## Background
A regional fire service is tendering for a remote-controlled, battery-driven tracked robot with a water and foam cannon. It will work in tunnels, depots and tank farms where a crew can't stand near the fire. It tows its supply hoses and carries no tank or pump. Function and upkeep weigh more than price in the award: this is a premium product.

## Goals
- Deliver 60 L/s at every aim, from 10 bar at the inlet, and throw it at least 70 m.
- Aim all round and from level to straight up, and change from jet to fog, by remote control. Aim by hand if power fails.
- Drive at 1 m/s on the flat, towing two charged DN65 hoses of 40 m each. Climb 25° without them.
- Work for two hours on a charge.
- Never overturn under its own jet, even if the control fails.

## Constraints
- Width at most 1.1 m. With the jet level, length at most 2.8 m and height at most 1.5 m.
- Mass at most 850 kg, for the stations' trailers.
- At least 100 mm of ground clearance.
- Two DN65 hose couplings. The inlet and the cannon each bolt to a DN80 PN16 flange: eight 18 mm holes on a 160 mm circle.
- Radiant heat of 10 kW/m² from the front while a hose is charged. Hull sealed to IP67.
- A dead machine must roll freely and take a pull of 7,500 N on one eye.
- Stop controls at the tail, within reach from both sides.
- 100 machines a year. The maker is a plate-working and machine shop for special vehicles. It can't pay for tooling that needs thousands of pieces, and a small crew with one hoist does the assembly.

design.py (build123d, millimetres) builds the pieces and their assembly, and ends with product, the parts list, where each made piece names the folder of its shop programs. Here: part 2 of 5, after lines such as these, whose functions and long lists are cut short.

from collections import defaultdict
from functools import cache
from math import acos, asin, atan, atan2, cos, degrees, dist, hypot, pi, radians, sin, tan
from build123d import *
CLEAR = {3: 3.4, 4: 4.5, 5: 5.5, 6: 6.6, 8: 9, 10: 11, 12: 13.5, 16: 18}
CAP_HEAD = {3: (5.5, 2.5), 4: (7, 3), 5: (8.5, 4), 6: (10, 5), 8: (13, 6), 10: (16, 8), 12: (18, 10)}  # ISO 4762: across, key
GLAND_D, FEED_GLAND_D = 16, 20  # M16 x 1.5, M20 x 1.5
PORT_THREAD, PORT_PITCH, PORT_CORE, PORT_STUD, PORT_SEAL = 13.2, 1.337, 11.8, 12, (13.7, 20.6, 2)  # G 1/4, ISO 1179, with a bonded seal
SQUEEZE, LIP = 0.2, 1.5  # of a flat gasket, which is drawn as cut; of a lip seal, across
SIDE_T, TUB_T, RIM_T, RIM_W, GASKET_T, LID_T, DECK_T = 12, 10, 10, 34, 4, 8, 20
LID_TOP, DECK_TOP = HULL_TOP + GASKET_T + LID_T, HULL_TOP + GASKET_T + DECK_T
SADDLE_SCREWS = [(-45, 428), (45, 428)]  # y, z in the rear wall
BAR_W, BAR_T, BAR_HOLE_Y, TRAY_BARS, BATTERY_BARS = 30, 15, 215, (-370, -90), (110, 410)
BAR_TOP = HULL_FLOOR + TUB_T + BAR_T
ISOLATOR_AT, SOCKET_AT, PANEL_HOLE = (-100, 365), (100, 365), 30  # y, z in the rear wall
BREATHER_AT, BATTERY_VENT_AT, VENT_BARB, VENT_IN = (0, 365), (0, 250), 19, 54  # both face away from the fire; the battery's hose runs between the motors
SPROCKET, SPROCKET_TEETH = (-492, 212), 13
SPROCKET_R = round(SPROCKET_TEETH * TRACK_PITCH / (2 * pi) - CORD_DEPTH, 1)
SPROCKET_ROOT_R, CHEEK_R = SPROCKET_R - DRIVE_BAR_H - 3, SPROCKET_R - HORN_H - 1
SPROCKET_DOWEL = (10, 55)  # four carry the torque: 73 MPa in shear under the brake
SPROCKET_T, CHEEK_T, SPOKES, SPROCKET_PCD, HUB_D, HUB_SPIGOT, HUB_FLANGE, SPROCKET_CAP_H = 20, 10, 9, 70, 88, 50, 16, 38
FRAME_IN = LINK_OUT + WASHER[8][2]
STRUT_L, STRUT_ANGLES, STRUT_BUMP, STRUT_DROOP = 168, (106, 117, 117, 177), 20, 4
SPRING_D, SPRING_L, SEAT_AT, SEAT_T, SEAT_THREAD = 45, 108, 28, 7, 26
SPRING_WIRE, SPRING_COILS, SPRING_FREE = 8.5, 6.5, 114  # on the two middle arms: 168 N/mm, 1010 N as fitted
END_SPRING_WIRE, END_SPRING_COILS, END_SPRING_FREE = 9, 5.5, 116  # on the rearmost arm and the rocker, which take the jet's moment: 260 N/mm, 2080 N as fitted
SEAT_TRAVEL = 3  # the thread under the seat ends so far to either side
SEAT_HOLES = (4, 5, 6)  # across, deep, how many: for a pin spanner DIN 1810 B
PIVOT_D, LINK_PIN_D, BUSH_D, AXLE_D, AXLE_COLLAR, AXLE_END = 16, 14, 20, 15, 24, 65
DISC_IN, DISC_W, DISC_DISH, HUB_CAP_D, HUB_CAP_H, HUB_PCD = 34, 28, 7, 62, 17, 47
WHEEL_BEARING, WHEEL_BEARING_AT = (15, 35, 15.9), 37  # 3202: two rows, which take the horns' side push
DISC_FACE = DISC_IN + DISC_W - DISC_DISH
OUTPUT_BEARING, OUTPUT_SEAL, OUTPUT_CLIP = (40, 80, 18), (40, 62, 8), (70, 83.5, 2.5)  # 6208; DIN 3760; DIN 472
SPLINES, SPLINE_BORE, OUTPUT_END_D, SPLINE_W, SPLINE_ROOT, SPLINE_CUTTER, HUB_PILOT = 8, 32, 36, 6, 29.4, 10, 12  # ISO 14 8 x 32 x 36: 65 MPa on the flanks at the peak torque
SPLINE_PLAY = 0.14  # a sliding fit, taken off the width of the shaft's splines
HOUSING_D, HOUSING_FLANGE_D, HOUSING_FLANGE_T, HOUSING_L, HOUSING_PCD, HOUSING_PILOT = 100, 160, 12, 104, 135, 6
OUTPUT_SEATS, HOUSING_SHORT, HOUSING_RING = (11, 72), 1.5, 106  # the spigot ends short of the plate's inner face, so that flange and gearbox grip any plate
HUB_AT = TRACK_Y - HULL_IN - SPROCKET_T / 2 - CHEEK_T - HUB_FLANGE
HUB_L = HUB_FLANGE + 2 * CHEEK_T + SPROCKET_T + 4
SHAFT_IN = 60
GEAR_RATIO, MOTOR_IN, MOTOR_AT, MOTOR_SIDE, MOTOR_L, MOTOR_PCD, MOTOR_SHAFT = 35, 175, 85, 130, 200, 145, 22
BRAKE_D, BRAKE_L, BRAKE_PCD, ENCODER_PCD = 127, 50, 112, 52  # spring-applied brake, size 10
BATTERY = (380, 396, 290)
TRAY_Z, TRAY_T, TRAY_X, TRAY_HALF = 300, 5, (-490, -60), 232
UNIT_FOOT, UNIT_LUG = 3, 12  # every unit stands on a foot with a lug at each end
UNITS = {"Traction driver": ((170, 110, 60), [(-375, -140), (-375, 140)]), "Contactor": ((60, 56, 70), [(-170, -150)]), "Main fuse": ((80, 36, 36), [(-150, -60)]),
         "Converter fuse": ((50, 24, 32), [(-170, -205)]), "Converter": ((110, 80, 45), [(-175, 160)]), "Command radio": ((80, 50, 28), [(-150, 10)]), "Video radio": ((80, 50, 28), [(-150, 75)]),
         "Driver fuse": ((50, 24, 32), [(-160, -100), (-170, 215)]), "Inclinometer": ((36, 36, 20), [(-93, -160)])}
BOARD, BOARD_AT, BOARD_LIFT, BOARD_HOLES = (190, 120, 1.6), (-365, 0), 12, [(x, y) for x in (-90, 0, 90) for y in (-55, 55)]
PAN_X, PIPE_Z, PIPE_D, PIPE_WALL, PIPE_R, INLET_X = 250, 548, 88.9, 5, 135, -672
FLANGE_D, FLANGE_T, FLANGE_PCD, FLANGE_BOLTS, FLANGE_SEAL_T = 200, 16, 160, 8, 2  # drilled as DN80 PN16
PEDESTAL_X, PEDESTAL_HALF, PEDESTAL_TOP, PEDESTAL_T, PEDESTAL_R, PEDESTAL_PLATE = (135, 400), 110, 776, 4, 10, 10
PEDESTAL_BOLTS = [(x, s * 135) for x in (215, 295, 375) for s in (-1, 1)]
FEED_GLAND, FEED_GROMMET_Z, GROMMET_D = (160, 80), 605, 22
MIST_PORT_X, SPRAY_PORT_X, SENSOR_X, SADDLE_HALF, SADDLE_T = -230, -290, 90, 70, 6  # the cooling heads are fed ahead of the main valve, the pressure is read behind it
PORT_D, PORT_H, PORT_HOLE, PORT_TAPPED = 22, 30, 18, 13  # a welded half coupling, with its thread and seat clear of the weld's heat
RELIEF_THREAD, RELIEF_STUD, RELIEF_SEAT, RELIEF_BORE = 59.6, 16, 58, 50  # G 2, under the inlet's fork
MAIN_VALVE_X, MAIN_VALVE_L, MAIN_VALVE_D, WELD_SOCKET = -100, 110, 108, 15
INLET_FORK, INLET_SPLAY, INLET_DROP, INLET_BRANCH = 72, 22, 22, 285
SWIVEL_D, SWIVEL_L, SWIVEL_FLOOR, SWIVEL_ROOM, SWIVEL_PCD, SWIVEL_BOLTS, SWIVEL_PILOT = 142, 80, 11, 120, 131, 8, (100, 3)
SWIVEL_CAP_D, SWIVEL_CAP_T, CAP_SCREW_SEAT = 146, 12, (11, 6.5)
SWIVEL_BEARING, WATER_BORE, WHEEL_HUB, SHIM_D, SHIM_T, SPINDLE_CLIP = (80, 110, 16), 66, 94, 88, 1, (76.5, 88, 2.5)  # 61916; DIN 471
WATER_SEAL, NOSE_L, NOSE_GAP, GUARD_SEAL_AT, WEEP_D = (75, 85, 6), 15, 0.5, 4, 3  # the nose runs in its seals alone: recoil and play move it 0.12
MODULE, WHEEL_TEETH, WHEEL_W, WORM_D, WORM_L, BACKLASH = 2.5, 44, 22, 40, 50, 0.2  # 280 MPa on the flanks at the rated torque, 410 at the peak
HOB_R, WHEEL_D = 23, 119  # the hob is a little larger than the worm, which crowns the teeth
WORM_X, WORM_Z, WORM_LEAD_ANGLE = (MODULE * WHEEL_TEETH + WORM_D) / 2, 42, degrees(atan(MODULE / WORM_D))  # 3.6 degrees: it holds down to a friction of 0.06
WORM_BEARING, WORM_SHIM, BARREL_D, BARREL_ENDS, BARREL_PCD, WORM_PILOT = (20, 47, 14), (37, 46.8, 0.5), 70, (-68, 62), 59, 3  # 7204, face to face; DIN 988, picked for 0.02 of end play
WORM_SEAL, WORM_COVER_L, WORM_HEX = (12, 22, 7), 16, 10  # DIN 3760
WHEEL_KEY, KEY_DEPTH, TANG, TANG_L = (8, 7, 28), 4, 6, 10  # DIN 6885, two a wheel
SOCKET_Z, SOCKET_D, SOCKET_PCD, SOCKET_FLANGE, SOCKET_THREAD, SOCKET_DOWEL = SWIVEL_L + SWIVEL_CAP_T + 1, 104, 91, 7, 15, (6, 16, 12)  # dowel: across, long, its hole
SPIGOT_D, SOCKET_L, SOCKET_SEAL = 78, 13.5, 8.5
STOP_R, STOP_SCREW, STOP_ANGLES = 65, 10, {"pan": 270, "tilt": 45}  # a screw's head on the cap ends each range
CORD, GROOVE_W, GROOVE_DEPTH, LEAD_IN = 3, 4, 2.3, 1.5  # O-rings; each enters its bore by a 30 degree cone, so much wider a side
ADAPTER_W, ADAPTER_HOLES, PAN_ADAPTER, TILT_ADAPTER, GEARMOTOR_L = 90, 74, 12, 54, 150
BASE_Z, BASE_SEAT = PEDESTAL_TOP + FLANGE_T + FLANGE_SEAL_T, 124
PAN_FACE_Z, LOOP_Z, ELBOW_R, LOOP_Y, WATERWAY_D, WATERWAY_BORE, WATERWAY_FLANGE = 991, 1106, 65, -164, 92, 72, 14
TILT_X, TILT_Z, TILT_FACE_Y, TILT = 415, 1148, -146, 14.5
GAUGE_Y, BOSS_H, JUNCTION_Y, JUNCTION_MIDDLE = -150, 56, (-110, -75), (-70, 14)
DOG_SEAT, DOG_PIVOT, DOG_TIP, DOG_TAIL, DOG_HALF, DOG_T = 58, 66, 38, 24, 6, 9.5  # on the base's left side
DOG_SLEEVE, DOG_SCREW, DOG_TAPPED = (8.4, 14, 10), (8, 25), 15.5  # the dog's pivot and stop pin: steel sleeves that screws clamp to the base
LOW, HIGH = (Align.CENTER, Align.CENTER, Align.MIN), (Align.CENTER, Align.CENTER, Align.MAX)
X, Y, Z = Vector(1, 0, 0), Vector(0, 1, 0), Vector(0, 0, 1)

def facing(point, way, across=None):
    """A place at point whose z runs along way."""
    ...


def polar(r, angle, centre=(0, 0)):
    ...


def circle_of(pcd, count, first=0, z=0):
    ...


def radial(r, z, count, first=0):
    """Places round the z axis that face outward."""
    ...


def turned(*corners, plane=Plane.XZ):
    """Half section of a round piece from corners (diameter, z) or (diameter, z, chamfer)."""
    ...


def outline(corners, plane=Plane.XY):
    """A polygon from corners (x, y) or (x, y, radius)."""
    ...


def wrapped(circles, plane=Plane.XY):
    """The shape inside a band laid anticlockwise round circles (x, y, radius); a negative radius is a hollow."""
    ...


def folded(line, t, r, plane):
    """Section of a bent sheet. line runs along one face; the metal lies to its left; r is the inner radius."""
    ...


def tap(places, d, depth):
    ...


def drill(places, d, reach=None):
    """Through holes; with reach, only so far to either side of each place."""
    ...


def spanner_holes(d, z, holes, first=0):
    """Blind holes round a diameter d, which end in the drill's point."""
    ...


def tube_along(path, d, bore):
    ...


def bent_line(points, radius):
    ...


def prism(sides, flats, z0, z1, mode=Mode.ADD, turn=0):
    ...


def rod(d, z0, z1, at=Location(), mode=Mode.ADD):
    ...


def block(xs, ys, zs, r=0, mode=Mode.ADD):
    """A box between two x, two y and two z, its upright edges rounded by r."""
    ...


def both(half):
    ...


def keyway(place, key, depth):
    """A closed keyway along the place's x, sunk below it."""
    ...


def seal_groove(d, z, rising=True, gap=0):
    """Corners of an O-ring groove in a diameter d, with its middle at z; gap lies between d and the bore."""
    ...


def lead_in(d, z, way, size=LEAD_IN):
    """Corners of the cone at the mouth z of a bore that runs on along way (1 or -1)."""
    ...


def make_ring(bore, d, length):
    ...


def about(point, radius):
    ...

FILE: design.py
@cache
def make_hub_cap():
    spigot, seat = WHEEL_BEARING_AT + WHEEL_BEARING[2] - DISC_FACE, WHEEL_BEARING[1] - 0.1
    with BuildPart() as cap:
        revolve(turned((29, spigot), (seat, spigot, 0.5), (seat, 0), (HUB_CAP_D, 0), (HUB_CAP_D, HUB_CAP_H, 2), (0, HUB_CAP_H), (0, HUB_CAP_H - 3), (29, HUB_CAP_H - 3)), Axis.Z)
        drill(circle_of(HUB_PCD, 6), CLEAR[5])
    return cap.part


DAMPER_MOUTH, PISTON_AT = SEAT_AT + SEAT_T + 22 + STRUT_BUMP, 104  # from the lower eye


@cache
def make_damper_body():
    """z runs from the lower eye to the upper one."""
    seat = SEAT_AT + SEAT_T + SPRING_L
    with BuildPart() as body:
        revolve(turned((10.1, DAMPER_MOUTH), (25, DAMPER_MOUTH, 1), (25, seat), (SPRING_D, seat), (SPRING_D, seat + 4), (22, seat + 6), (22, STRUT_L - 9), (0, STRUT_L - 9), (0, seat - 4),
                       (20.1, seat - 4), (20.1, PISTON_AT - STRUT_DROOP), (10.1, PISTON_AT - STRUT_DROOP)), Axis.Z)
        eye = facing((0, 0, STRUT_L), Y)
        rod(26, 0.3 - FRAME_IN, FRAME_IN - 0.3, eye)
        drill([eye], PIVOT_D)
    return body.part


@cache
def make_damper_rod():
    buffer = DAMPER_MOUTH - STRUT_BUMP
    with BuildPart() as part:
        eye = facing((0, 0, 0), Y)
        Sphere(12, rotation=(90, 0, 0))
        rod(30, -9, 9, eye, Mode.INTERSECT)
        revolve(turned((0, 8), (14, 8), (14, SEAT_AT - 10), (SEAT_THREAD, SEAT_AT - SEAT_TRAVEL), (SEAT_THREAD, SEAT_AT + SEAT_T + SEAT_TRAVEL), (24, SEAT_AT + SEAT_T + SEAT_TRAVEL), (24, buffer, 2), (10, buffer),
                       (10, PISTON_AT), (20, PISTON_AT), (20, PISTON_AT + 10), (0, PISTON_AT + 10)), Axis.Z)
        drill([eye], LINK_PIN_D)
    return part.part


@cache
def make_spring_seat():
    """Screws along the damper's rod end and sets the preload: 13 N m on a pin spanner, with a bar through the eye."""
    with BuildPart() as seat:
        revolve(turned((SEAT_THREAD, 0), (SPRING_D, 0, 0.5), (SPRING_D, SEAT_T, 0.5), (SEAT_THREAD, SEAT_T)), Axis.Z)
        spanner_holes(SPRING_D, SEAT_T / 2, SEAT_HOLES)
    return seat.part


def make_spring():
    return make_ring(SPRING_D - 2 * SPRING_WIRE, SPRING_D, SPRING_L)


def make_end_spring():
    return make_ring(SPRING_D - 2 * END_SPRING_WIRE, SPRING_D, SPRING_L)


SPROCKET_DOWELS = circle_of(SPROCKET_PCD, 4)


def spokes_of(t, outer):
    """Windows between the spokes, the hub's hole, and the circle of screws and dowels."""
    inner, half = HUB_D / 2 + 5, 180 / SPOKES
    window = [about(polar(r, s * (half - degrees(asin(5.5 / r)))), 5) for r, s in ((inner, -1), (outer, -1), (outer, 1), (inner, 1))]
    with BuildPart(mode=Mode.PRIVATE) as cutter:
        extrude(outline(window), t, dir=Z)
    with PolarLocations(0, SPOKES):
        add(cutter.part, mode=Mode.SUBTRACT)
    drill([(0, 0)], HUB_SPIGOT + 0.3)
    drill(SPROCKET_DOWELS, SPROCKET_DOWEL[0])
    drill(circle_of(SPROCKET_PCD, 8, 22.5), CLEAR[8])


@cache
def make_sprocket():
    step = 360 / SPROCKET_TEETH
    tip = (SPROCKET_R - 0.6) / cos(radians(7.5))  # the belt lies on the teeth
    tooth = [(SPROCKET_ROOT_R, -9, 4), (tip, -7.5, 3), (tip, 7.5, 3), (SPROCKET_ROOT_R, 9, 4)]
    with BuildPart() as sprocket:
        extrude(outline([about(polar(r, k * step + a), corner) for k in range(SPROCKET_TEETH) for r, a, corner in tooth]), SPROCKET_T)
        spokes_of(SPROCKET_T, CHEEK_R - 8)
    return sprocket.part


@cache
def make_sprocket_cheek():
    with BuildPart() as cheek:
        Cylinder(CHEEK_R, CHEEK_T, align=LOW)
        spokes_of(CHEEK_T, CHEEK_R - 8)
    return cheek.part


def spline_bore():
    """Corners of the broached profile in a hub."""
    half, corners = SPLINE_W / 2, []
    for k in range(SPLINES):
        for r, side in ((SPLINE_BORE / 2 + 0.3, -1), (OUTPUT_END_D / 2 + 0.4, -1), (OUTPUT_END_D / 2 + 0.4, 1), (SPLINE_BORE / 2 + 0.3, 1)):
            corners.append(polar(r, 360 * k / SPLINES + side * degrees(asin(half / r))))
    return corners


def hub_blank():
    return turned((OUTPUT_END_D, 0, 0.3), (HUB_D, 0, 1), (HUB_D, HUB_FLANGE), (HUB_SPIGOT, HUB_FLANGE), (HUB_SPIGOT, HUB_L, 1), (SPLINE_BORE - 0.5, HUB_L), (SPLINE_BORE - 0.5, HUB_PILOT, 1), (OUTPUT_END_D, HUB_PILOT))


@cache
def make_sprocket_hub():
    with BuildPart() as hub:
        revolve(hub_blank(), Axis.Z)
        extrude(outline(spline_bore()), HUB_L, dir=Z, mode=Mode.SUBTRACT)
        drill(circle_of(SPROCKET_PCD, 8, 22.5), 8)
        drill(SPROCKET_DOWELS, SPROCKET_DOWEL[0])
    return hub.part


@cache
def make_sprocket_cap():
    pocket = HUB_SPIGOT + 0.2
    with BuildPart() as cap:
        revolve(turned((pocket, 0, 0.5), (HUB_D, 0), (HUB_D, SPROCKET_CAP_H, 2), (0, SPROCKET_CAP_H), (0, 26), (pocket, 26)), Axis.Z)
        drill(circle_of(SPROCKET_PCD, 8, 22.5), CLEAR[8])
    return cap.part


@cache
def make_end_washer():
    with BuildPart() as washer:
        Cylinder(23, 6, align=LOW)
        Hole(CLEAR[12] / 2)
    return washer.part


# ---------------------------------------------------------------- track drives; z points outward from the hull's inner face
def housing_blank():
    bore, seat_end, flange_top = OUTPUT_BEARING[1], OUTPUT_SEATS[1] + OUTPUT_BEARING[2], SIDE_T + HOUSING_FLANGE_T
    spigot, seal_seat, clip = HOUSING_D - 0.2, HOUSING_L - OUTPUT_SEAL[2], OUTPUT_SEATS[0] - OUTPUT_CLIP[2] - 0.15
    return turned((bore, HOUSING_SHORT, 1), (spigot, HOUSING_SHORT, 1), (spigot, SIDE_T), (HOUSING_FLANGE_D, SIDE_T), (HOUSING_FLANGE_D, flange_top, 1), (HOUSING_D + 4, flange_top, 2),
                  (HOUSING_D + 4, HOUSING_L, 3), (OUTPUT_SEAL[1], HOUSING_L, 1), (OUTPUT_SEAL[1], seal_seat), (56, seal_seat), (56, seat_end + 2), (70, seat_end + 2), (70, seat_end), (bore, seat_end),
                  (bore, OUTPUT_SEATS[0]), (OUTPUT_CLIP[1], OUTPUT_SEATS[0]), (OUTPUT_CLIP[1], clip), (bore, clip))


@cache
def make_output_housing():
    """A circlip holds the bearings; the O-ring lies in the flange's face and passes no edge."""
    with BuildPart() as housing:
        revolve(housing_blank(), Axis.Z)
        inner, outer, floor = HOUSING_RING, HOUSING_RING + 2 * GROOVE_W, SIDE_T + GROOVE_DEPTH
        revolve(turned((inner, SIDE_T), (outer, SIDE_T), (outer, floor), (inner, floor)), Axis.Z, mode=Mode.SUBTRACT)
        drill(circle_of(HOUSING_PCD, 6), CLEAR[10])
    return housing.part


SPLINE_CUTS = [(-SHAFT_IN - SPLINE_CUTTER, 1), (HUB_AT + HUB_L + SPLINE_CUTTER, HUB_AT + HUB_PILOT - 1)]  # from the air to where the cutter stops
SPLINE_CUT_Y = (SPLINE_W - SPLINE_PLAY + SPLINE_CUTTER) / 2


def shaft_blank():
    journal, end_d, end = OUTPUT_BEARING[0], OUTPUT_END_D - 0.04, HUB_AT + HUB_L - 1
    with BuildPart() as shaft:
        revolve(turned((0, -SHAFT_IN), (end_d, -SHAFT_IN, 1), (end_d, OUTPUT_SEATS[0] - 1), (journal, OUTPUT_SEATS[0] - 1, 0.5), (journal, OUTPUT_SEATS[0] + OUTPUT_BEARING[2]),
                       (48, OUTPUT_SEATS[0] + OUTPUT_BEARING[2]), (48, OUTPUT_SEATS[1]), (journal, OUTPUT_SEATS[1]), (journal, HUB_AT, 0.5), (end_d, HUB_AT), (end_d, end, 1), (0, end)), Axis.Z)
        tap([(0, 0, end)], 12, 28)
    return shaft.part


@cache
def make_output_shaft():
    with BuildPart() as flanks:
        with BuildSketch(Plane.YZ.offset(SPLINE_ROOT / 2)):
            for start, stop in SPLINE_CUTS:
                with Locations(*[(y, (start + stop) / 2) for y in both(SPLINE_CUT_Y)]):
                    SlotCenterToCenter(abs(stop - start), SPLINE_CUTTER, rotation=90)
        extrude(amount=SPLINE_W)
    with BuildPart() as shaft:
        add(shaft_blank())
        for k in range(SPLINES):
            add(Rot(0, 0, 360 * k / SPLINES) * flanks.part, mode=Mode.SUBTRACT)
    return shaft.part


MOTOR_PLACE = facing((MOTOR_AT, 0, -MOTOR_IN), X, Z)  # its z runs from the motor's flange to its tail


@cache
def make_gearbox_case():
    half = MOTOR_SIDE / 2
    with BuildPart() as case:
        revolve(turned((0, HOUSING_PILOT), (OUTPUT_BEARING[1] - 0.05, HOUSING_PILOT, 0.5), (OUTPUT_BEARING[1] - 0.05, 0), (HOUSING_FLANGE_D, 0), (HOUSING_FLANGE_D, -26, 2), (142, -26),
                       (142, half - MOTOR_IN, 3), (0, half - MOTOR_IN)), Axis.Z)
        block((-half, MOTOR_AT), both(half), (-MOTOR_IN - half, -MOTOR_IN + half), 8)
        rod(60.2, -66, 0, mode=Mode.SUBTRACT)
        rod(100.4, -66, -39.8, mode=Mode.SUBTRACT)
        rod(70, 0, HOUSING_PILOT, mode=Mode.SUBTRACT)
        rod(30.2, -MOTOR_IN, 0, mode=Mode.SUBTRACT)
        rod(36.2, -106, 0, MOTOR_PLACE, Mode.SUBTRACT)
        rod(60.4, -40.2, -19.8, MOTOR_PLACE, Mode.SUBTRACT)
        rod(110.1, -5, 0, MOTOR_PLACE, Mode.SUBTRACT)
        tap(circle_of(HOUSING_PCD, 6), 10, 18)
        tap([MOTOR_PLACE * p for p in circle_of(MOTOR_PCD, 4, 45)], 8, 16)
    return case.part


@cache
def make_gearbox_output():
    with BuildPart() as sleeve:
        revolve(turned((0, 0), (60, 0), (60, -40), (100, -40), (100, -65.8), (30, -65.8), (30, 18.2 - MOTOR_IN), (0, 18.2 - MOTOR_IN)), Axis.Z)
        extrude(outline(spline_bore()), SHAFT_IN + 2, dir=-Z, mode=Mode.SUBTRACT)
    return sleeve.part


@cache
def make_gearbox_input():
    with BuildPart() as sleeve:
        revolve(turned((MOTOR_SHAFT, -6, 1), (36, -6), (36, -20), (60, -20), (60, -40), (36, -40), (36, -105.8), (0, -105.8), (0, -57), (MOTOR_SHAFT, -57)), Axis.Z)
        block((0, 13.8), both(3), (-57, -6), mode=Mode.SUBTRACT)
    return sleeve.part


@cache
def make_motor_stator():
    with BuildPart() as stator:
        block(both(MOTOR_SIDE / 2), both(MOTOR_SIDE / 2), (0, 14), 10)
        prism(8, 124, 14, MOTOR_L, turn=22.5)
        rod(110, -4, 0)
        block(both(25), (58, 84), (110, 170), 4)  # terminal box
        rod(MOTOR_SHAFT + 0.1, -4, MOTOR_L, mode=Mode.SUBTRACT)
        rod(71, 29.8, MOTOR_L - 29.8, mode=Mode.SUBTRACT)
        drill(circle_of(MOTOR_PCD, 4, 45), CLEAR[8])
        tap(circle_of(BRAKE_PCD, 3, 0, MOTOR_L), 6, 12)
    return stator.part


@cache
def make_motor_rotor():
    with BuildPart() as rotor:
        revolve(turned((0, -55), (MOTOR_SHAFT, -55, 1), (MOTOR_SHAFT, 30), (70, 30), (70, MOTOR_L - 30), (MOTOR_SHAFT, MOTOR_L - 30), (MOTOR_SHAFT, MOTOR_L), (15, MOTOR_L),
                       (15, MOTOR_L + BRAKE_L + 20, 1), (0, MOTOR_L + BRAKE_L + 20)), Axis.Z)
        block((0, 13.5), both(3), (-50, -10))
    return rotor.part


@cache
def make_brake():
    with BuildPart() as brake:
        revolve(turned((15.2, 0), (BRAKE_D, 0), (BRAKE_D, 12), (BRAKE_D - 6, 12), (BRAKE_D - 6, 16), (BRAKE_D, 16), (BRAKE_D, BRAKE_L, 2), (15.2, BRAKE_L)), Axis.Z)
        drill(circle_of(BRAKE_PCD, 3), CLEAR[6])
        tap(circle_of(ENCODER_PCD, 2, 0, BRAKE_L), 4, 10)
    return brake.part


@cache
def make_encoder():
    with BuildPart() as encoder:
        revolve(turned((15.2, 0), (62, 0), (62, 4), (42, 4), (42, 28, 2), (0, 28), (0, 22), (15.2, 22)), Axis.Z)
        drill(circle_of(ENCODER_PCD, 2), CLEAR[4])
    return encoder.part


# ---------------------------------------------------------------- electrics
BATTERY_SCREWS = [(x, y) for x in both((BATTERY_BARS[1] - BATTERY_BARS[0]) / 2) for y in both(BAR_HOLE_Y)]
BATTERY_POLE, BATTERY_SPIGOT = (-BATTERY[0] / 2, 60, 235), 30


@cache
def make_battery():
    length, width, high = BATTERY
    with BuildPart() as battery:
        block(both(length / 2), both(width / 2), (0, high), 12)
        block(both(length / 2 - 15), both(BAR_HOLE_Y + 16), (0, 6), 8)
        for y in both(BATTERY_POLE[1]):
            rod(26, 0, 14, facing((BATTERY_POLE[0], y, BATTERY_POLE[2]), -X))
        vent = facing((BATTERY_POLE[0], BATTERY_VENT_AT[0], BATTERY_VENT_AT[1] - BAR_TOP), -X)
        rod(36, 0, 6, vent)
        rod(VENT_BARB, 0, BATTERY_SPIGOT, vent)
        for x in both(120):  # lifting handles
            tube_along(bent_line([(x, -60, high - 1), (x, -60, high + 24), (x, 60, high + 24), (x, 60, high - 1)], 12), 10, 0)
        drill(BATTERY_SCREWS, CLEAR[10])
    return battery.part


@cache
def make_tray_post():
    length = TRAY_Z - BAR_TOP
    with BuildPart() as post:
        revolve(turned((0, -13), (10, -13, 1), (10, -3), (7.8, -3), (7.8, 0), (22, 0, 0.5), (22, length, 0.5), (0, length)), Axis.Z)
        tap([(0, 0, length)], 8, 18)
    return post.part


def unit_screws(name):
    length, width, _ = UNITS[name][0]
    return [(x, y) for x in both(length / 2 + UNIT_LUG / 2) for y in (both(width / 2 - 10) if width > 60 else (0,))]


TRAY_CABLE_HOLES = [(-255, y) for y in both(90)]


@cache
def make_tray():
    with BuildPart() as tray:
        block(TRAY_X, both(TRAY_HALF), (0, TRAY_T), 12)
        drill([(x, y) for x in TRAY_BARS for y in both(BAR_HOLE_Y)], CLEAR[8])
        drill([(x + u, y + v) for name, (_, spots) in UNITS.items() for x, y in spots for u, v in unit_screws(name)], 4)
        drill([(BOARD_AT[0] + x, BOARD_AT[1] + y) for x, y in BOARD_HOLES], 4.2)
        drill(TRAY_CABLE_HOLES, 44)
    return tray.part


@cache
def make_unit(name):
    """A bought unit on its foot: fins on drivers and converter, two studs on contactor and fuses."""
    length, width, high = UNITS[name][0]
    with BuildPart() as unit:
        block(both(length / 2 + UNIT_LUG), both(width / 2), (0, UNIT_FOOT), 4)
        block(both(length / 2), both(width / 2), (0, high), 4)
        if width > 60:
            with Locations((0, 0, high)):
                with GridLocations(0, 10, 1, width // 10 - 1):
                    Box(length, 6, 10, align=HIGH, mode=Mode.SUBTRACT)
        elif high > 30:
            for x in both(length / 4):
                rod(12, high, high + 10, Pos(x, 0))
        drill(unit_screws(name), CLEAR[4])
    return unit.part


@cache
def make_control_board():
    with BuildPart() as board:
        block(both(BOARD[0] / 2), both(BOARD[1] / 2), (0, BOARD[2]))
        drill(BOARD_HOLES, 3.2)
    return board.part


@cache
def make_isolator():
    """z = 0 is the hull's outer face."""
    with BuildPart() as switch:
        revolve(turned((0, -58), (PANEL_HOLE - 2, -58, 2), (PANEL_HOLE - 2, -22), (PANEL_HOLE, -22), (PANEL_HOLE, 0), (56, 0), (56, 10, 2), (24, 10), (24, 18), (0, 18)), Axis.Z)
        block(both(7), both(30), (18, 34), 6)
    return switch.part


@cache
def make_charge_socket():
    with BuildPart() as socket:
        revolve(turned((0, -40), (PANEL_HOLE - 2, -40, 2), (PANEL_HOLE - 2, -22), (PANEL_HOLE, -22), (PANEL_HOLE, 0), (48, 0), (48, 5), (40, 5), (40, 28, 3), (0, 28)), Axis.Z)
    return socket.part


def vent_cap():
    """A sealing flange and a splash cap, with six outlets round it."""
    revolve(turned((0, -22), (PANEL_HOLE, -22, 1), (PANEL_HOLE, 0), (50, 0), (50, 4), (44, 4), (44, 20, 3), (0, 20)), Axis.Z)
    drill(radial(22, 10, 6), 9, 6)


@cache
def make_breather():
    """Its membrane evens out the hull's pressure as it warms and is quenched; its valve lifts at 40 mbar, 1.1 kN on the lid."""
    with BuildPart() as breather:
        vent_cap()
        rod(22, -22, -2, mode=Mode.SUBTRACT)
    return breather.part


@cache
def make_battery_vent():
    """The gas of a failing cell leaves the battery's sealed case by a hose and this valve, and never meets relays, fuses or brakes."""
    with BuildPart() as vent:
        vent_cap()
        rod(VENT_BARB, -VENT_IN, 0)
        rod(VENT_BARB - 3, -VENT_IN, -2, mode=Mode.SUBTRACT)
    return vent.part


# ---------------------------------------------------------------- water pipe and pedestal
PIPE_BORE, PIPE_INTO_FLANGE = PIPE_D - 2 * PIPE_WALL, 10
PIPE_LINE = [(MAIN_VALVE_X + MAIN_VALVE_L / 2 - WELD_SOCKET, 0, PIPE_Z), (PAN_X, 0, PIPE_Z), (PAN_X, 0, PEDESTAL_TOP + PIPE_INTO_FLANGE)]
INLET_PIPE_ENDS = (INLET_X + FLANGE_T - PIPE_INTO_FLANGE, MAIN_VALVE_X - MAIN_VALVE_L / 2 + WELD_SOCKET)
SENSOR_PORT = facing((SENSOR_X, -PIPE_D / 2, PIPE_Z), -Y)
MIST_PORTS, SPRAY_PORTS = ([facing((x, s * PIPE_D / 2, PIPE_Z), Y * s) for s in (-1, 1)] for x in (MIST_PORT_X, SPRAY_PORT_X))
ON_SEAL = Pos(0, 0, PORT_H + PORT_SEAL[2])
FLANGE_HOLES = circle_of(FLANGE_PCD, FLANGE_BOLTS, 180 / FLANGE_BOLTS)


@cache
def make_water_pipe():
    with BuildPart() as pipe:
        tube_along(bent_line(PIPE_LINE, PIPE_R), PIPE_D, PIPE_BORE)
        drill([SENSOR_PORT], PORT_HOLE, 12)
    return pipe.part


@cache
def make_inlet_pipe():
    axis = facing((0, 0, PIPE_Z), X, Z)
    with BuildPart() as pipe:
        rod(PIPE_D, *INLET_PIPE_ENDS, axis)
        rod(PIPE_BORE, *INLET_PIPE_ENDS, axis, Mode.SUBTRACT)
        drill(MIST_PORTS + SPRAY_PORTS, PORT_HOLE, 12)
    return pipe.part


def boss_blank():
    spigot = PORT_HOLE - 0.2
    return turned((0, -PIPE_WALL), (spigot, -PIPE_WALL, 0.5), (spigot, 0), (PORT_D, 0), (PORT_D, PORT_H, 0.3), (0, PORT_H))


@cache
def make_port_boss():
    """Its spigot stands in the pipe's wall, and its turned face takes the seal."""
    with BuildPart() as boss:
        revolve(boss_blank(), Axis.Z)
        drill([(0, 0)], PORT_CORE)
        rod(PORT_THREAD, PORT_H - PORT_TAPPED, PORT_H, mode=Mode.SUBTRACT)
    return boss.part


VALVE_DRIVE = ((-60, 60), (78, 200), (-46, 46))


@cache
def make_main_valve():
    """Butterfly valve between two socket-weld ends for DN80 pipe; its middle comes out on four tie bolts. The actuator lies on the left."""
    along, stem, half = facing((0, 0, 0), X, Z), facing((0, 0, 0), Y), MAIN_VALVE_L / 2
    with BuildPart() as valve:
        rod(MAIN_VALVE_D - 6, -half, half, along)
        rod(MAIN_VALVE_D, -32, 32, along)
        for place in circle_of(MAIN_VALVE_D + 6, 4, 45):
            rod(18, -36, 36, along * place)
        rod(40, 0, VALVE_DRIVE[1][0], stem)
        block(*VALVE_DRIVE, 10)
        rod(PIPE_BORE, -half, half, along, Mode.SUBTRACT)
        for z in (-half, half - WELD_SOCKET):
            rod(PIPE_D + 0.3, z, z + WELD_SOCKET, along, Mode.SUBTRACT)
        rod(14.1, -48.1, 140.1, stem, Mode.SUBTRACT)
    return valve.part


@cache
def make_valve_disc():
    with BuildPart() as disc:
        Sphere(PIPE_BORE / 2 - 0.04, rotation=(0, 90, 0))
        block(both(4), both(PIPE_D), both(PIPE_D), mode=Mode.INTERSECT)
        rod(14, -48, 140, facing((0, 0, 0), Y))
    return disc.part


SENSOR_L, NIPPLE_L = 62, 22


@cache
def make_pressure_sensor():
    with BuildPart() as sensor:
        revolve(turned((0, -PORT_STUD), (PORT_THREAD, -PORT_STUD, 1), (PORT_THREAD, 0), (19, 0), (19, 48, 1), (12, 48), (12, SENSOR_L), (0, SENSOR_L)), Axis.Z)
        prism(6, 22, 0, 9)
    return sensor.part


@cache
def make_grommet():
    with BuildPart() as grommet:
        revolve(turned((14, -2), (GROMMET_D + 3, -2, 1), (GROMMET_D + 3, 0), (GROMMET_D, 0), (GROMMET_D, PEDESTAL_T), (GROMMET_D + 3, PEDESTAL_T), (GROMMET_D + 3, PEDESTAL_T + 2, 1), (14, PEDESTAL_T + 2)), Axis.Z)
    return grommet.part


@cache
def make_pipe_flange():
    with BuildPart() as flange:
        Cylinder(FLANGE_D / 2, FLANGE_T, align=LOW)
        Hole(PIPE_D / 2 + 0.2)
        drill(FLANGE_HOLES, 16)
    return flange.part


@cache
def make_flange_gasket():
    with BuildPart() as gasket:
        Cylinder(FLANGE_D / 2 - 2, FLANGE_SEAL_T / (1 - SQUEEZE), align=LOW)
        Hole(PIPE_BORE / 2)
        drill(FLANGE_HOLES, CLEAR[16])
    return gasket.part


@cache
def make_pipe_saddle():
    with BuildPart() as saddle:
        block(both(SADDLE_HALF), (SADDLE_SCREWS[0][1] - 16, PIPE_Z - 10), (0, SADDLE_T), 6)
        drill([(0, PIPE_Z)], PIPE_D + 0.2)
        drill(SADDLE_SCREWS, CLEAR[8])
    return saddle.part


PEDESTAL_Z = (DECK_TOP + PEDESTAL_PLATE, PEDESTAL_TOP - PEDESTAL_PLATE)


@cache
def make_pedestal_wall():
    """The right half; turned over, it is the left one."""
    rear, front = PEDESTAL_X
    with BuildPart() as part:
        line = [(rear, -PEDESTAL_HALF), (front, -PEDESTAL_HALF), (front, 0)]
        extrude(folded(line, PEDESTAL_T, PEDESTAL_R, Plane.XY.offset(PEDESTAL_Z[0])), PEDESTAL_Z[1] - PEDESTAL_Z[0], dir=Z)
    return part.part


@cache
def make_pedestal_back():
    half, notch, (low, top) = PEDESTAL_HALF - PEDESTAL_T, PIPE_D / 2 + 3, PEDESTAL_Z
    arch = PIPE_Z + PIPE_D / 2 + 6
    with BuildPart() as back:
        extrude(outline([(-half, low), (-notch, low), (-notch, arch, 25), (notch, arch, 25), (notch, low), (half, low), (half, top), (-half, top)]), PEDESTAL_T, dir=Z)
        drill([(FEED_GLAND[1], FEED_GROMMET_Z)], GROMMET_D)
    return back.part


@cache
def make_pedestal_top():
    (rear, front), corner = PEDESTAL_X, PEDESTAL_R + PEDESTAL_T
    with BuildPart() as top:
        extrude(outline([(rear, -PEDESTAL_HALF), (front, -PEDESTAL_HALF, corner), (front, PEDESTAL_HALF, corner), (rear, PEDESTAL_HALF)]), PEDESTAL_PLATE)
        drill([(PAN_X, 0)], PIPE_D + 1)
        drill([Pos(PAN_X, 0) * p for p in FLANGE_HOLES], CLEAR[16])
        drill([FEED_GLAND], FEED_GLAND_D)
    return top.part


@cache
def make_pedestal_foot():
    (rear, front), out, inner = PEDESTAL_X, PEDESTAL_BOLTS[1][1] + 20, PEDESTAL_HALF - 20
    with BuildPart() as foot:
        extrude(outline([(rear - 10, -out, 10), (front + 10, -out, 10), (front + 10, out, 10), (rear - 10, out, 10), (rear - 10, 50), (rear + 30, 50), (rear + 30, inner, 10), (front - 20, inner, 10),
                         (front - 20, -inner, 10), (rear + 30, -inner, 10), (rear + 30, -50), (rear - 10, -50)]), PEDESTAL_PLATE, dir=Z)
        drill(PEDESTAL_BOLTS, CLEAR[12])
    return foot.part

INLET_WAYS = [Vector(-cos(radians(INLET_SPLAY)) * cos(radians(INLET_DROP)), s * sin(radians(INLET_SPLAY)), -cos(radians(INLET_SPLAY)) * sin(radians(INLET_DROP))) for s in (-1, 1)]
INLET_BRANCHES = [facing((-INLET_FORK, 0, 0), way, Z - way * way.Z) for way in INLET_WAYS]  # x points up
COUPLING_THREAD, VALVE_AT, VALVE_BALL, VALVE_STEM = 75.2, 175, 90, 58  # G 2 1/2
RELIEF_PLACE = facing((-INLET_FORK, 0, -RELIEF_SEAT), -Z)


@cache
def make_breeching():
    """Two-way inlet with a ball valve in each branch and a port for the relief valve; its flange lies at x = 0."""
    flange = facing((0, 0, 0), -X, Z)
    with BuildPart() as inlet:
        rod(FLANGE_D, 0, FLANGE_T, flange)
        rod(94, 0, INLET_FORK, flange)
        with Locations((-INLET_FORK, 0, 0)):
            Sphere(49)
        for branch in INLET_BRANCHES:
            with BuildPart(mode=Mode.PRIVATE) as arm:
                revolve(turned((0, 0), (84, 0), (84, VALVE_AT - 40), (100, VALVE_AT - 28), (100, VALVE_AT + 28), (84, VALVE_AT + 40), (84, INLET_BRANCH - 55), (94, INLET_BRANCH - 50),
                               (94, INLET_BRANCH), (0, INLET_BRANCH)), Axis.Z)
                rod(34, 0, VALVE_STEM, facing((0, 0, VALVE_AT), X))
                with Locations((0, 0, VALVE_AT)):
                    Sphere(VALVE_BALL / 2 + 0.15, rotation=(0, 0, 90), mode=Mode.SUBTRACT)
                rod(12.2, 0, VALVE_STEM, facing((0, 0, VALVE_AT), X), Mode.SUBTRACT)
                rod(COUPLING_THREAD, INLET_BRANCH - 22, INLET_BRANCH, mode=Mode.SUBTRACT)
            add(branch * arm.part)
        rod(76, -RELIEF_SEAT, 0, RELIEF_PLACE)
        for d, z0, z1 in ((80, 0, 30), (RELIEF_THREAD, -RELIEF_STUD - 2, 0), (RELIEF_BORE, -RELIEF_SEAT, 0)):
            rod(d, z0, z1, RELIEF_PLACE, Mode.SUBTRACT)
        for branch in INLET_BRANCHES:
            rod(60, 0, INLET_BRANCH, branch, Mode.SUBTRACT)
        rod(78, 0, INLET_FORK + 10, flange, Mode.SUBTRACT)
        drill([flange * p for p in FLANGE_HOLES], CLEAR[16], FLANGE_T + 1)
    return inlet.part


@cache
def make_relief_valve():
    """Spring-loaded; it dumps a surge straight down onto the ground."""
    with BuildPart() as valve:
        revolve(turned((0, 4), (RELIEF_BORE, 4), (RELIEF_BORE, -RELIEF_STUD), (RELIEF_THREAD, -RELIEF_STUD, 1), (RELIEF_THREAD, 20), (76, 28), (76, 100), (66, 108), (66, 125, 1), (58, 125), (58, 95), (0, 95)), Axis.Z)
        prism(6, 65, 0, 16)
        rod(RELIEF_BORE, 0, 4, mode=Mode.SUBTRACT)
    return valve.part


@cache
def make_valve_lever():
    """Ball, stem and lever; the lever lies along the ball's bore."""
    with BuildPart() as lever:
        Sphere(VALVE_BALL / 2)
        rod(12, 0, VALVE_STEM + 8)
        rod(58, -VALVE_BALL, VALVE_BALL, facing((0, 0, 0), X), Mode.SUBTRACT)
        tube_along(bent_line([(-16, 0, VALVE_STEM + 8), (56, 0, VALVE_STEM + 8), (84, 0, VALVE_STEM + 2)], 30), 14, 0)
    return lever.part


@cache
def make_hose_coupling():
    """DN65 instantaneous coupling."""
    with BuildPart() as coupling:
        revolve(turned((62, -20), (COUPLING_THREAD, -20, 1), (COUPLING_THREAD, 0), (98, 0, 2), (98, 12, 2), (82, 12), (82, 36), (90, 36, 1), (90, 44, 1), (74, 44), (74, 62), (82, 62),
                       (78, 86, 2), (62, 86)), Axis.Z)
    return coupling.part


@cache
def make_hose_nipple():
    with BuildPart() as nipple:
        rod(PORT_THREAD, -PORT_STUD, 0)
        prism(6, 19, 0, 8)
        rod(13, 8, NIPPLE_L)
        Hole(3)
    return nipple.part


# ---------------------------------------------------------------- swivel
SWIVEL_HOLES = circle_of(SWIVEL_PCD, SWIVEL_BOLTS, 180 / SWIVEL_BOLTS)
WORM_PLACE = facing((WORM_X, 0, WORM_Z), Y, X)  # its z runs from the motor to the handwheel
BARREL_HOLES = circle_of(BARREL_PCD, 4, 45)
MOTOR_END = WORM_PLACE * facing((0, 0, BARREL_ENDS[0]), -Z, X)
HAND_END = WORM_PLACE * Pos(0, 0, BARREL_ENDS[1])
CLIP_AT = SWIVEL_FLOOR + SWIVEL_BEARING[2]
TOP_BEARING_AT = SWIVEL_L - 1 - SWIVEL_BEARING[2]
WHEEL_ENDS = (CLIP_AT + SPINDLE_CLIP[2], TOP_BEARING_AT - SHIM_T)
CAP_HOLES = circle_of(SWIVEL_PCD, SWIVEL_BOLTS, 210)[:-1]  # none lies behind the outlet tube
STOP_PLACES = {name: Pos(*polar(STOP_R, angle)) for name, angle in STOP_ANGLES.items()}
WEEP = facing((0, -WATER_SEAL[0] / 2 - 1.5, 1), (0, -cos(radians(10)), sin(radians(10))))  # it runs downhill on both axes
NIPPLE_PLACE = facing((WORM_X + BARREL_D / 2, 0, WORM_Z), X)
DRAFT = tan(radians(1.2))


def housing_bores():
    """From the cap down, each diameter and its floor: gear room, bearing seat, relief, guard seal, weep chamber, and the lip behind the water seal."""
    nose = WATER_SEAL[0]
    return [(SWIVEL_ROOM, CLIP_AT), (SWIVEL_BEARING[1], SWIVEL_FLOOR), (102, SWIVEL_FLOOR - 1), (WATER_SEAL[1], GUARD_SEAL_AT), (nose + 5, -1), (nose + 2 * NOSE_GAP, -SWIVEL_PILOT[1] - 1)]


@cache
def make_gear_housing():
    """Drafted both ways from the worm's axis, where the mould parts. What passes the water seal leaves by the weep hole."""
    pilot, high = SWIVEL_PILOT
    with BuildPart() as housing:
        revolve(turned((0, 0), (SWIVEL_D, 0), (SWIVEL_D + 2 * DRAFT * WORM_Z, WORM_Z), (SWIVEL_D + 2 * DRAFT * (2 * WORM_Z - SWIVEL_L), SWIVEL_L), (0, SWIVEL_L)), Axis.Z)
        rod(BARREL_D, *BARREL_ENDS, WORM_PLACE)
        revolve(turned((0, -high), (pilot - 0.06, -high, 0.5), (pilot - 0.06, 0), (0, 0)), Axis.Z)
        for bore, floor in housing_bores():
            rod(bore, floor, SWIVEL_L, mode=Mode.SUBTRACT)
        for bore, mouth in ((SWIVEL_ROOM, SWIVEL_L), (SWIVEL_BEARING[1], CLIP_AT), (WATER_SEAL[1], SWIVEL_FLOOR - 1)):
            revolve(turned((0, mouth), *lead_in(bore, mouth, -1, 0.5), (0, mouth - 2)), Axis.Z, mode=Mode.SUBTRACT)
        rod(WORM_BEARING[1], *BARREL_ENDS, WORM_PLACE, Mode.SUBTRACT)
        rod(WEEP_D, 0, SWIVEL_D / 2, WEEP, Mode.SUBTRACT)
        drill([NIPPLE_PLACE], 6, 14)
        tap([p * Rot(180, 0, 0) for p in SWIVEL_HOLES], 6, 13)
        tap([Pos(0, 0, SWIVEL_L) * p for p in CAP_HOLES], 6, 12)
        tap([end * p for end in (MOTOR_END, HAND_END) for p in BARREL_HOLES], 5, 12)
    return housing.part


def cap_blank():
    spigot, seat = TOP_BEARING_AT - SWIVEL_L, SWIVEL_BEARING[1]
    return turned((seat, spigot, 0.5), (SWIVEL_ROOM - 0.05, spigot, 0.5), (SWIVEL_ROOM - 0.05, 0), (SWIVEL_CAP_D, 0), (SWIVEL_CAP_D, SWIVEL_CAP_T, 0.5), (SOCKET_D + 1, SWIVEL_CAP_T, 0.5),
                  (SOCKET_D + 1, 5), (SOCKET_D - 1, 5), (SOCKET_D - 1, -1), (seat, -1))


@cache
def make_swivel_cap():
    """Holds the outer bearing, and with it the water's thrust."""
    wide, deep = CAP_SCREW_SEAT
    with BuildPart() as cap:
        revolve(cap_blank(), Axis.Z)
        with Locations(*[p * Pos(0, 0, SWIVEL_CAP_T) for p in CAP_HOLES]):
            CounterBoreHole(CLEAR[6] / 2, wide / 2, deep)
        drill([p * Pos(0, 0, SWIVEL_CAP_T) for p in STOP_PLACES.values()], STOP_SCREW, SWIVEL_CAP_T)
    return cap.part


SOCKET_PLACES = circle_of(SOCKET_PCD, 12, 105)
SOCKET_DOWELS, SOCKET_SCREWS = SOCKET_PLACES[::6], SOCKET_PLACES[1:6] + SOCKET_PLACES[7:]
SPINDLE_MOUTH = facing((0, 0, SOCKET_Z), -Z, -X)
KEY_PLACES = radial(SWIVEL_BEARING[0] / 2, sum(WHEEL_ENDS) / 2 + 0.75, 2)


def flanged_end(z, way):
    """Corners of a flange that lies on a socket's mouth at z, and of its spigot, from the flange's back to the tip."""
    d = SPIGOT_D - 0.08
    return [(SOCKET_D, z - way * SOCKET_FLANGE, 0.5), (SOCKET_D, z, 0.5), (d, z), *seal_groove(d, z + way * SOCKET_SEAL, way > 0), (d, z + way * (SOCKET_L - 0.5), 0.5),
            (WATER_BORE, z + way * (SOCKET_L - 0.5), 0.5)]


def flange_holes(mouth):
    """Ten screws take the water's thrust and the recoil's moment, two dowels the torque."""
    drill([mouth * p for p in SOCKET_SCREWS], CLEAR[6], SOCKET_FLANGE)
    drill([mouth * p for p in SOCKET_DOWELS], SOCKET_DOWEL[0], SOCKET_FLANGE)


@cache
def make_spindle():
    """Everything goes on over its nose; the circlip bears on the lower bearing one way and on the worm wheel the other."""
    journal, nose, step_at = SWIVEL_BEARING[0], WATER_SEAL[0], SWIVEL_FLOOR - 0.5
    with BuildPart() as spindle:
        revolve(turned((WATER_BORE, -NOSE_L, 1), (nose - 3, -NOSE_L), (nose, 4.5 - NOSE_L), (nose, step_at), (journal, step_at, 0.5), (journal, CLIP_AT), (SPINDLE_CLIP[0], CLIP_AT),
                       (SPINDLE_CLIP[0], WHEEL_ENDS[0] + 0.15), (journal, WHEEL_ENDS[0] + 0.15), (journal, SOCKET_Z - SOCKET_FLANGE), *flanged_end(SOCKET_Z, 1)), Axis.Z)
        for place in KEY_PLACES:
            keyway(place, WHEEL_KEY, KEY_DEPTH)
        flange_holes(SPINDLE_MOUTH)
    return spindle.part


def make_wheel_shim():
    """Picked to take up the end play; passes the water's thrust from the worm wheel to the bearing's inner ring."""
    return make_ring(SWIVEL_BEARING[0] + 0.4, SHIM_D, SHIM_T)


WHEEL_BORE, WHEEL_KEYWAY, WHEEL_KEYWAY_W = SWIVEL_BEARING[0] + 0.06, SWIVEL_BEARING[0] / 2 + 3.3, WHEEL_KEY[0] + 0.06  # DIN 6885, D10
THROAT_R = WORM_D / 2 - MODULE


def hob_lift(z):
    """How much less deep the hob cuts at z from the wheel's middle."""
    return HOB_R - (HOB_R ** 2 - z ** 2) ** 0.5


def tooth_gap(z):
    """The section at z of the gap that follows the tooth on +x."""
    pitch_r, angle, lift = MODULE * WHEEL_TEETH / 2, radians(20), hob_lift(z)
    root, top, middle = pitch_r - 1.25 * MODULE + lift, WHEEL_D / 2 + 0.2, 180 / WHEEL_TEETH + degrees(z * tan(radians(WORM_LEAD_ANGLE)) / pitch_r)

    def flank(side):
        for r in (root, (root + top) / 2, top):
            at = acos(pitch_r * cos(angle) / r)
            half = (pi * MODULE / 2 + BACKLASH - 2 * lift * tan(angle)) / (2 * pitch_r) - tan(angle) + angle + tan(at) - at
            yield polar(r, middle + side * degrees(half))

    with BuildSketch(Plane.XY.offset(z)) as gap:
        with BuildLine():
            left, right = [ThreePointArc(*flank(side)) for side in (-1, 1)]
            Line(left @ 0, right @ 0)
            Line(left @ 1, right @ 1)
        make_face()
    return gap.sketch


def wheel_blank():
    low, high = (z - WORM_Z for z in WHEEL_ENDS)
    return turned((WHEEL_BORE, low, 0.3), (WHEEL_HUB, low), (WHEEL_HUB, -WHEEL_W / 2), (WHEEL_D, -WHEEL_W / 2), (WHEEL_D, WHEEL_W / 2), (WHEEL_HUB, WHEEL_W / 2), (WHEEL_HUB, high), (WHEEL_BORE, high, 0.5))


@cache
def make_worm_wheel():
    """Throated: rim and teeth curve round the worm, which bears along a line. z = 0 is the worm's plane."""
    with BuildPart() as gap:
        loft([tooth_gap(WHEEL_W * k / 6 * 1.02) for k in range(-3, 4)])
    with BuildPart() as wheel:
        revolve(wheel_blank(), Axis.Z)
        Torus(WORM_X, THROAT_R, mode=Mode.SUBTRACT)
        with PolarLocations(0, WHEEL_TEETH):
            add(gap.part, mode=Mode.SUBTRACT)
        block(both(WHEEL_KEYWAY), both(WHEEL_KEYWAY_W / 2), both(WHEEL_W), mode=Mode.SUBTRACT)
    return wheel.part


WORM_SEATS = (BARREL_ENDS[0] + WORM_PILOT, BARREL_ENDS[1] - WORM_PILOT - WORM_SHIM[2] - WORM_BEARING[2])
WORM_ENDS, WORM_NECK, HANDWHEEL_AT, PILOT_BORE = (BARREL_ENDS[0] - 11, 108), 26, 80, 38
WORM_GAP = pi * MODULE / 2 - 2 * 1.25 * MODULE * tan(radians(20))  # at the root


def worm_blank(stock=0):
    """With stock on the bearings' journals, which are ground after hardening."""
    journal, tip, inner = WORM_BEARING[0], WORM_D + 2 * MODULE, WORM_SEATS[0] + WORM_BEARING[2]
    return turned((0, WORM_ENDS[0]), (journal - 1, WORM_ENDS[0], 0.5), (journal - 1, WORM_SEATS[0] - 2), (journal + stock, WORM_SEATS[0] - 1 + stock), (journal + stock, inner), (WORM_NECK, inner),
                  (WORM_NECK, -WORM_L / 2), (tip, -WORM_L / 2, 1), (tip, WORM_L / 2, 1), (WORM_NECK, WORM_L / 2), (WORM_NECK, WORM_SEATS[1]), (journal + stock, WORM_SEATS[1]),
                  (journal + stock, BARREL_ENDS[1], 0.5 + stock / 2), (11.95, BARREL_ENDS[1]), (11.95, WORM_ENDS[1], 0.5), (0, WORM_ENDS[1]))


@cache
def make_worm():
    """Single start, right hand; a gap lies on -x at z = 0."""
    lead, root, tip = pi * MODULE, WORM_D / 2 - 1.25 * MODULE, WORM_D / 2 + MODULE
    flare = (tip + 0.3 - root) * tan(radians(20))
    gap = outline([(-root, -WORM_GAP / 2), (-root, WORM_GAP / 2), (-tip - 0.3, WORM_GAP / 2 + flare), (-tip - 0.3, -WORM_GAP / 2 - flare)], Plane.XZ)
    with BuildPart() as turn:
        with BuildLine() as helix:
            Helix(lead, lead, WORM_D / 2)
        sweep(gap, helix.wire().rotate(Axis.Z, 180), is_frenet=True)
    with BuildPart() as worm:
        revolve(worm_blank(), Axis.Z)
        for k in range(-4, 4):
            add(Pos(0, 0, k * lead) * turn.part, mode=Mode.SUBTRACT)
        for ys in ((-10, -TANG / 2), (TANG / 2, 10)):
            block(both(10), ys, (WORM_ENDS[0], WORM_ENDS[0] + TANG_L), mode=Mode.SUBTRACT)
        with BuildSketch(Plane.XY.offset(HANDWHEEL_AT)):
            Circle(WORM_HEX)
            RegularPolygon(WORM_HEX / 2, 6, major_radius=False, rotation=30, mode=Mode.SUBTRACT)
        extrude(amount=WORM_ENDS[1] - HANDWHEEL_AT, mode=Mode.SUBTRACT)
    return worm.part


@cache
def make_worm_cover():
    spigot, seat = WORM_BEARING[1] - 0.1, WORM_COVER_L - WORM_SEAL[2]
    with BuildPart() as cover:
        revolve(turned((PILOT_BORE, -WORM_PILOT), (spigot, -WORM_PILOT, 0.5), (spigot, 0), (BARREL_D, 0), (BARREL_D, 8, 1), (30, 8), (30, WORM_COVER_L, 2),
                       (WORM_SEAL[1], WORM_COVER_L, 0.5), (WORM_SEAL[1], seat), (12.4, seat), (12.4, 1), (PILOT_BORE, 1)), Axis.Z)
        drill(BARREL_HOLES, CLEAR[5])
    return cover.part


@cache
def make_handwheel():
    """Star grip on the worm's hexagon, held by a set screw. It pans and lowers the barrel; to raise it (6 N m), a 10 mm socket goes into its dish."""
    with BuildPart() as wheel:
        revolve(turned((0, 0), (26, 0), (26, 12), (64, 18), (64, 28, 3), (20, 28, 1), (20, 18), (0, 18)), Axis.Z)
        drill(circle_of(78, 7), 22)
        prism(6, WORM_HEX + 0.1, 0, 18, Mode.SUBTRACT, 30)
        rod(5, 4, 14, facing((0, 0, 6), X), Mode.SUBTRACT)
    return wheel.part


@cache
def make_grease_nipple():
    with BuildPart() as nipple:
        revolve(turned((0, -5.5), (6, -5.5, 0.5), (6, 3), (4.5, 3), (4.5, 6), (6.5, 7), (6.5, 10, 1.5), (0, 10)), Axis.Z)
        prism(6, 7, 0, 3)
    return nipple.part


MOTOR_HOLES = [(x, y) for x in both(ADAPTER_HOLES / 2) for y in both(ADAPTER_HOLES / 2)]
MOTOR_PILOT = 42


def adapter_of(length):
    """Square spacer between the worm's barrel and the gearmotor; its spigot holds the worm's bearing."""
    block(both(ADAPTER_W / 2), both(ADAPTER_W / 2), (0, length), 6)
    rod(WORM_BEARING[1] - 0.1, -WORM_PILOT, 0)
    rod(PILOT_BORE, -WORM_PILOT, length, mode=Mode.SUBTRACT)
    rod(MOTOR_PILOT, length - 4, length, mode=Mode.SUBTRACT)
    drill(BARREL_HOLES, CLEAR[5])
    for place in BARREL_HOLES:
        rod(10, 6, length, place, Mode.SUBTRACT)
    if length < 20:
        drill(MOTOR_HOLES, 5)
    else:
        tap([(*p, length) for p in MOTOR_HOLES], 5, 14)


@cache
def make_pan_adapter():
    with BuildPart() as adapter:
        adapter_of(PAN_ADAPTER)
    return adapter.part


@cache
def make_tilt_adapter():
    with BuildPart() as adapter:
        adapter_of(TILT_ADAPTER)
    return adapter.part


TERMINAL_BOX = (-62, 34)
MOTOR_GLAND, MOTOR_LABEL = facing((53, TERMINAL_BOX[0], 62), -Y), facing((64, sum(TERMINAL_BOX) / 2 - 4, 69), X, Z)


@cache
def make_gearmotor():
    """Flameproof case: flange, ribbed barrel, end block with a round cover, terminal box on +x."""
    half, end = ADAPTER_W / 2, GEARMOTOR_L - 6
    with BuildPart() as case:
        block(both(half), both(half), (0, 10), 6)
        rod(MOTOR_PILOT - 0.05, -3, 0)
        for z0, z1, flats, corner in ((10, 104, 74, 14), (104, end, 88, 22)):
            a, b = flats / 2, flats / 2 - corner
            extrude(outline([(a, b), (b, a), (-b, a), (-a, b), (-a, -b), (-b, -a), (b, -a), (a, -b)], Plane.XY.offset(z0)), z1 - z0, dir=Z)
        for v in (-18, -6, 6, 18):
            block(both(42), (v - 2, v + 2), (18, 98))
            block((v - 2, v + 2), both(42), (18, 98))
        revolve(turned((0, end), (76, end), (76, GEARMOTOR_L - 2, 1), (26, GEARMOTOR_L - 2), (26, GEARMOTOR_L + 3, 2), (0, GEARMOTOR_L + 3)), Axis.Z)
        for place in circle_of(64, 6):
            rod(7, end, GEARMOTOR_L + 1, place)
        block((30, 42), both(28), (18, 118))
        left, right = TERMINAL_BOX
        extrude(outline([(left, 16, 6), (right, 16, 6), (right, 122, 6), (left, 122, 6)], Plane.YZ.offset(42)), 22, dir=X)
        for y, z in ((y, z) for y in (left + 7, right - 7) for z in (23, 115)):
            rod(7, 0, 3, facing((64, y, z), X))
        rod(GLAND_D, -9, 0, MOTOR_GLAND, Mode.SUBTRACT)
        rod(20.1, -3, 60, mode=Mode.SUBTRACT)
        drill(MOTOR_HOLES, CLEAR[5], 11)
    return case.part


@cache
def make_rating_plate():
    with BuildPart() as plate:
        block(both(32), both(25), (0, 0.8), 3)
    return plate.part


def motor_shaft(adapter):
    """The gearmotor's output, slotted for the worm's tang."""
    tip = BARREL_ENDS[0] - WORM_ENDS[0] - adapter
    rod(20, tip - TANG_L + 1, 59.8)
    block(both(11), both(TANG / 2 + 0.05), (tip - TANG_L, tip + 0.5), mode=Mode.SUBTRACT)


@cache
def make_pan_motor_shaft():
    with BuildPart() as shaft:
        motor_shaft(PAN_ADAPTER)
    return shaft.part


@cache
def make_tilt_motor_shaft():
    with BuildPart() as shaft:
        motor_shaft(TILT_ADAPTER)
    return shaft.part


# ---------------------------------------------------------------- monitor bodies
PAN_SWIVEL = facing((PAN_X, 0, PAN_FACE_Z), -Z, -X)
TILT_SWIVEL = facing((TILT_X, TILT_FACE_Y, TILT_Z), Y, -X)
BARREL = Pos(TILT_X, 0, TILT_Z) * Rot(0, -TILT, 0)  # its x runs along the jet
BASE_H = PAN_FACE_Z - SOCKET_Z - BASE_Z


def socket(mouth):
    """The bore that takes a flanged end, and the holes of its screws and dowels; mouth's z points out of it."""
    pin, _, deep = SOCKET_DOWEL
    with BuildPart(mode=Mode.PRIVATE) as bore:
        revolve(turned((0, 0), *lead_in(SPIGOT_D, 0, -1), (SPIGOT_D, -SOCKET_L), (0, -SOCKET_L)), Axis.Z)
    with BuildPart(mode=Mode.PRIVATE) as reamed:
        revolve(turned((0, 0), (pin, 0), (pin, -deep), (0, -deep - 0.3 * pin)), Axis.Z)
    add([mouth * bore.part] + [mouth * p * reamed.part for p in SOCKET_DOWELS], mode=Mode.SUBTRACT)
    tap([mouth * p for p in SOCKET_SCREWS], 6, SOCKET_THREAD)


DOG_PLACES = [facing((0, DOG_SEAT, z), Y, Z) for z in (DOG_PIVOT, DOG_PIVOT - DOG_TAIL)]  # x points up
STOP_EDGE = (BASE_H + 1 - STOP_SCREW - DOG_PIVOT + STOP_SCREW / 10, CAP_HEAD[STOP_SCREW][0] / 2)  # of the screw's head at half a turn, from the dog's pivot
DOG_SWING = round(degrees(asin(DOG_HALF / hypot(*STOP_EDGE)) + atan2(*STOP_EDGE[::-1])), 1)


@cache
def make_stop_dog():
    """The stop screw tips it over from either side until its slot ends, so that pan stops at a full half turn each way."""
    pin = DOG_SLEEVE[1]
    with BuildPart() as dog:
        with BuildSketch():
            SlotCenterPoint((0, 0), (DOG_TIP - DOG_HALF, 0), 2 * DOG_HALF)
            add(wrapped([(0, 0, 12)] + [about(polar(DOG_TAIL + 1, 180 + a), r) for a, r in ((-DOG_SWING, 13), (0, 15), (DOG_SWING, 13))]))
            with BuildLine(mode=Mode.PRIVATE) as arc:
                CenterArc((0, 0), DOG_TAIL, 180.3 - DOG_SWING, 2 * DOG_SWING - 0.6)
            SlotArc(arc.edge(), pin + 0.4, mode=Mode.SUBTRACT)
        extrude(amount=DOG_T)
        drill([(0, 0)], pin + 0.1)
    return dog.part


def base_body():
    """The left rib is wider, and is faced for the stop dog."""
    with BuildPart() as body:
        revolve(turned((0, 0), (FLANGE_D, 0, 1), (FLANGE_D, FLANGE_T, 1), (BASE_SEAT, FLANGE_T), (BASE_SEAT, FLANGE_T + 3), (SOCKET_D + 3, FLANGE_T + 9), (SOCKET_D, BASE_H), (0, BASE_H)), Axis.Z)
        for turn in range(0, 360, 90):  # ribs
            ends = ((FLANGE_T + 1, DOG_SEAT + 2.8, 12), (BASE_H - 24, DOG_SEAT + 1.5, 10)) if turn == 90 else ((FLANGE_T + 1, 60, 6), (BASE_H - 24, 54, 4))
            with BuildPart(mode=Mode.PRIVATE) as rib:
                loft([outline([(40, -w, 2), (r, -w, 2), (r, w, 2), (40, w, 2)], Plane.XY.offset(z)) for z, r, w in ends])
            add(Rot(0, 0, turn) * rib.part)
    return body.part


BASE_BORE = [(SPIGOT_D + 2, 0), (SPIGOT_D, 1), (WATER_BORE, 45)]


@cache
def make_monitor_base():
    with BuildPart() as base:
        add(base_body())
        revolve(turned((0, 0), *BASE_BORE, (WATER_BORE, BASE_H), (0, BASE_H)), Axis.Z, mode=Mode.SUBTRACT)
        socket(Pos(0, 0, BASE_H))
        block(both(20), (DOG_SEAT, DOG_SEAT + 5), (FLANGE_T + 9, BASE_H), mode=Mode.SUBTRACT)
        tap(DOG_PLACES, DOG_SCREW[0], DOG_TAPPED)
        drill(FLANGE_HOLES, CLEAR[16])
    return base.part


LOOP_PLANE = Plane((PAN_X, 0, LOOP_Z), x_dir=(TILT_X - PAN_X, 0, TILT_Z - LOOP_Z), z_dir=(LOOP_Z - TILT_Z, 0, TILT_X - PAN_X))
GAUGE_PLACE = Location(LOOP_PLANE) * Pos(0, GAUGE_Y, BOSS_H)
JUNCTION_PLACES = [Location(LOOP_PLANE) * facing((-BOSS_H, y, 0), -X, Y) for y in JUNCTION_Y]
WATER_SEAL_AT = -SWIVEL_PILOT[1] - WATER_SEAL[2]
WATERWAY_BORES = [(SWIVEL_PILOT[0], 0, -SWIVEL_PILOT[1] - 0.3), (WATER_SEAL[1], -SWIVEL_PILOT[1] - 0.3, WATER_SEAL_AT), (WATER_SEAL[0] + 2 * NOSE_GAP, WATER_SEAL_AT, -NOSE_L - 1)]
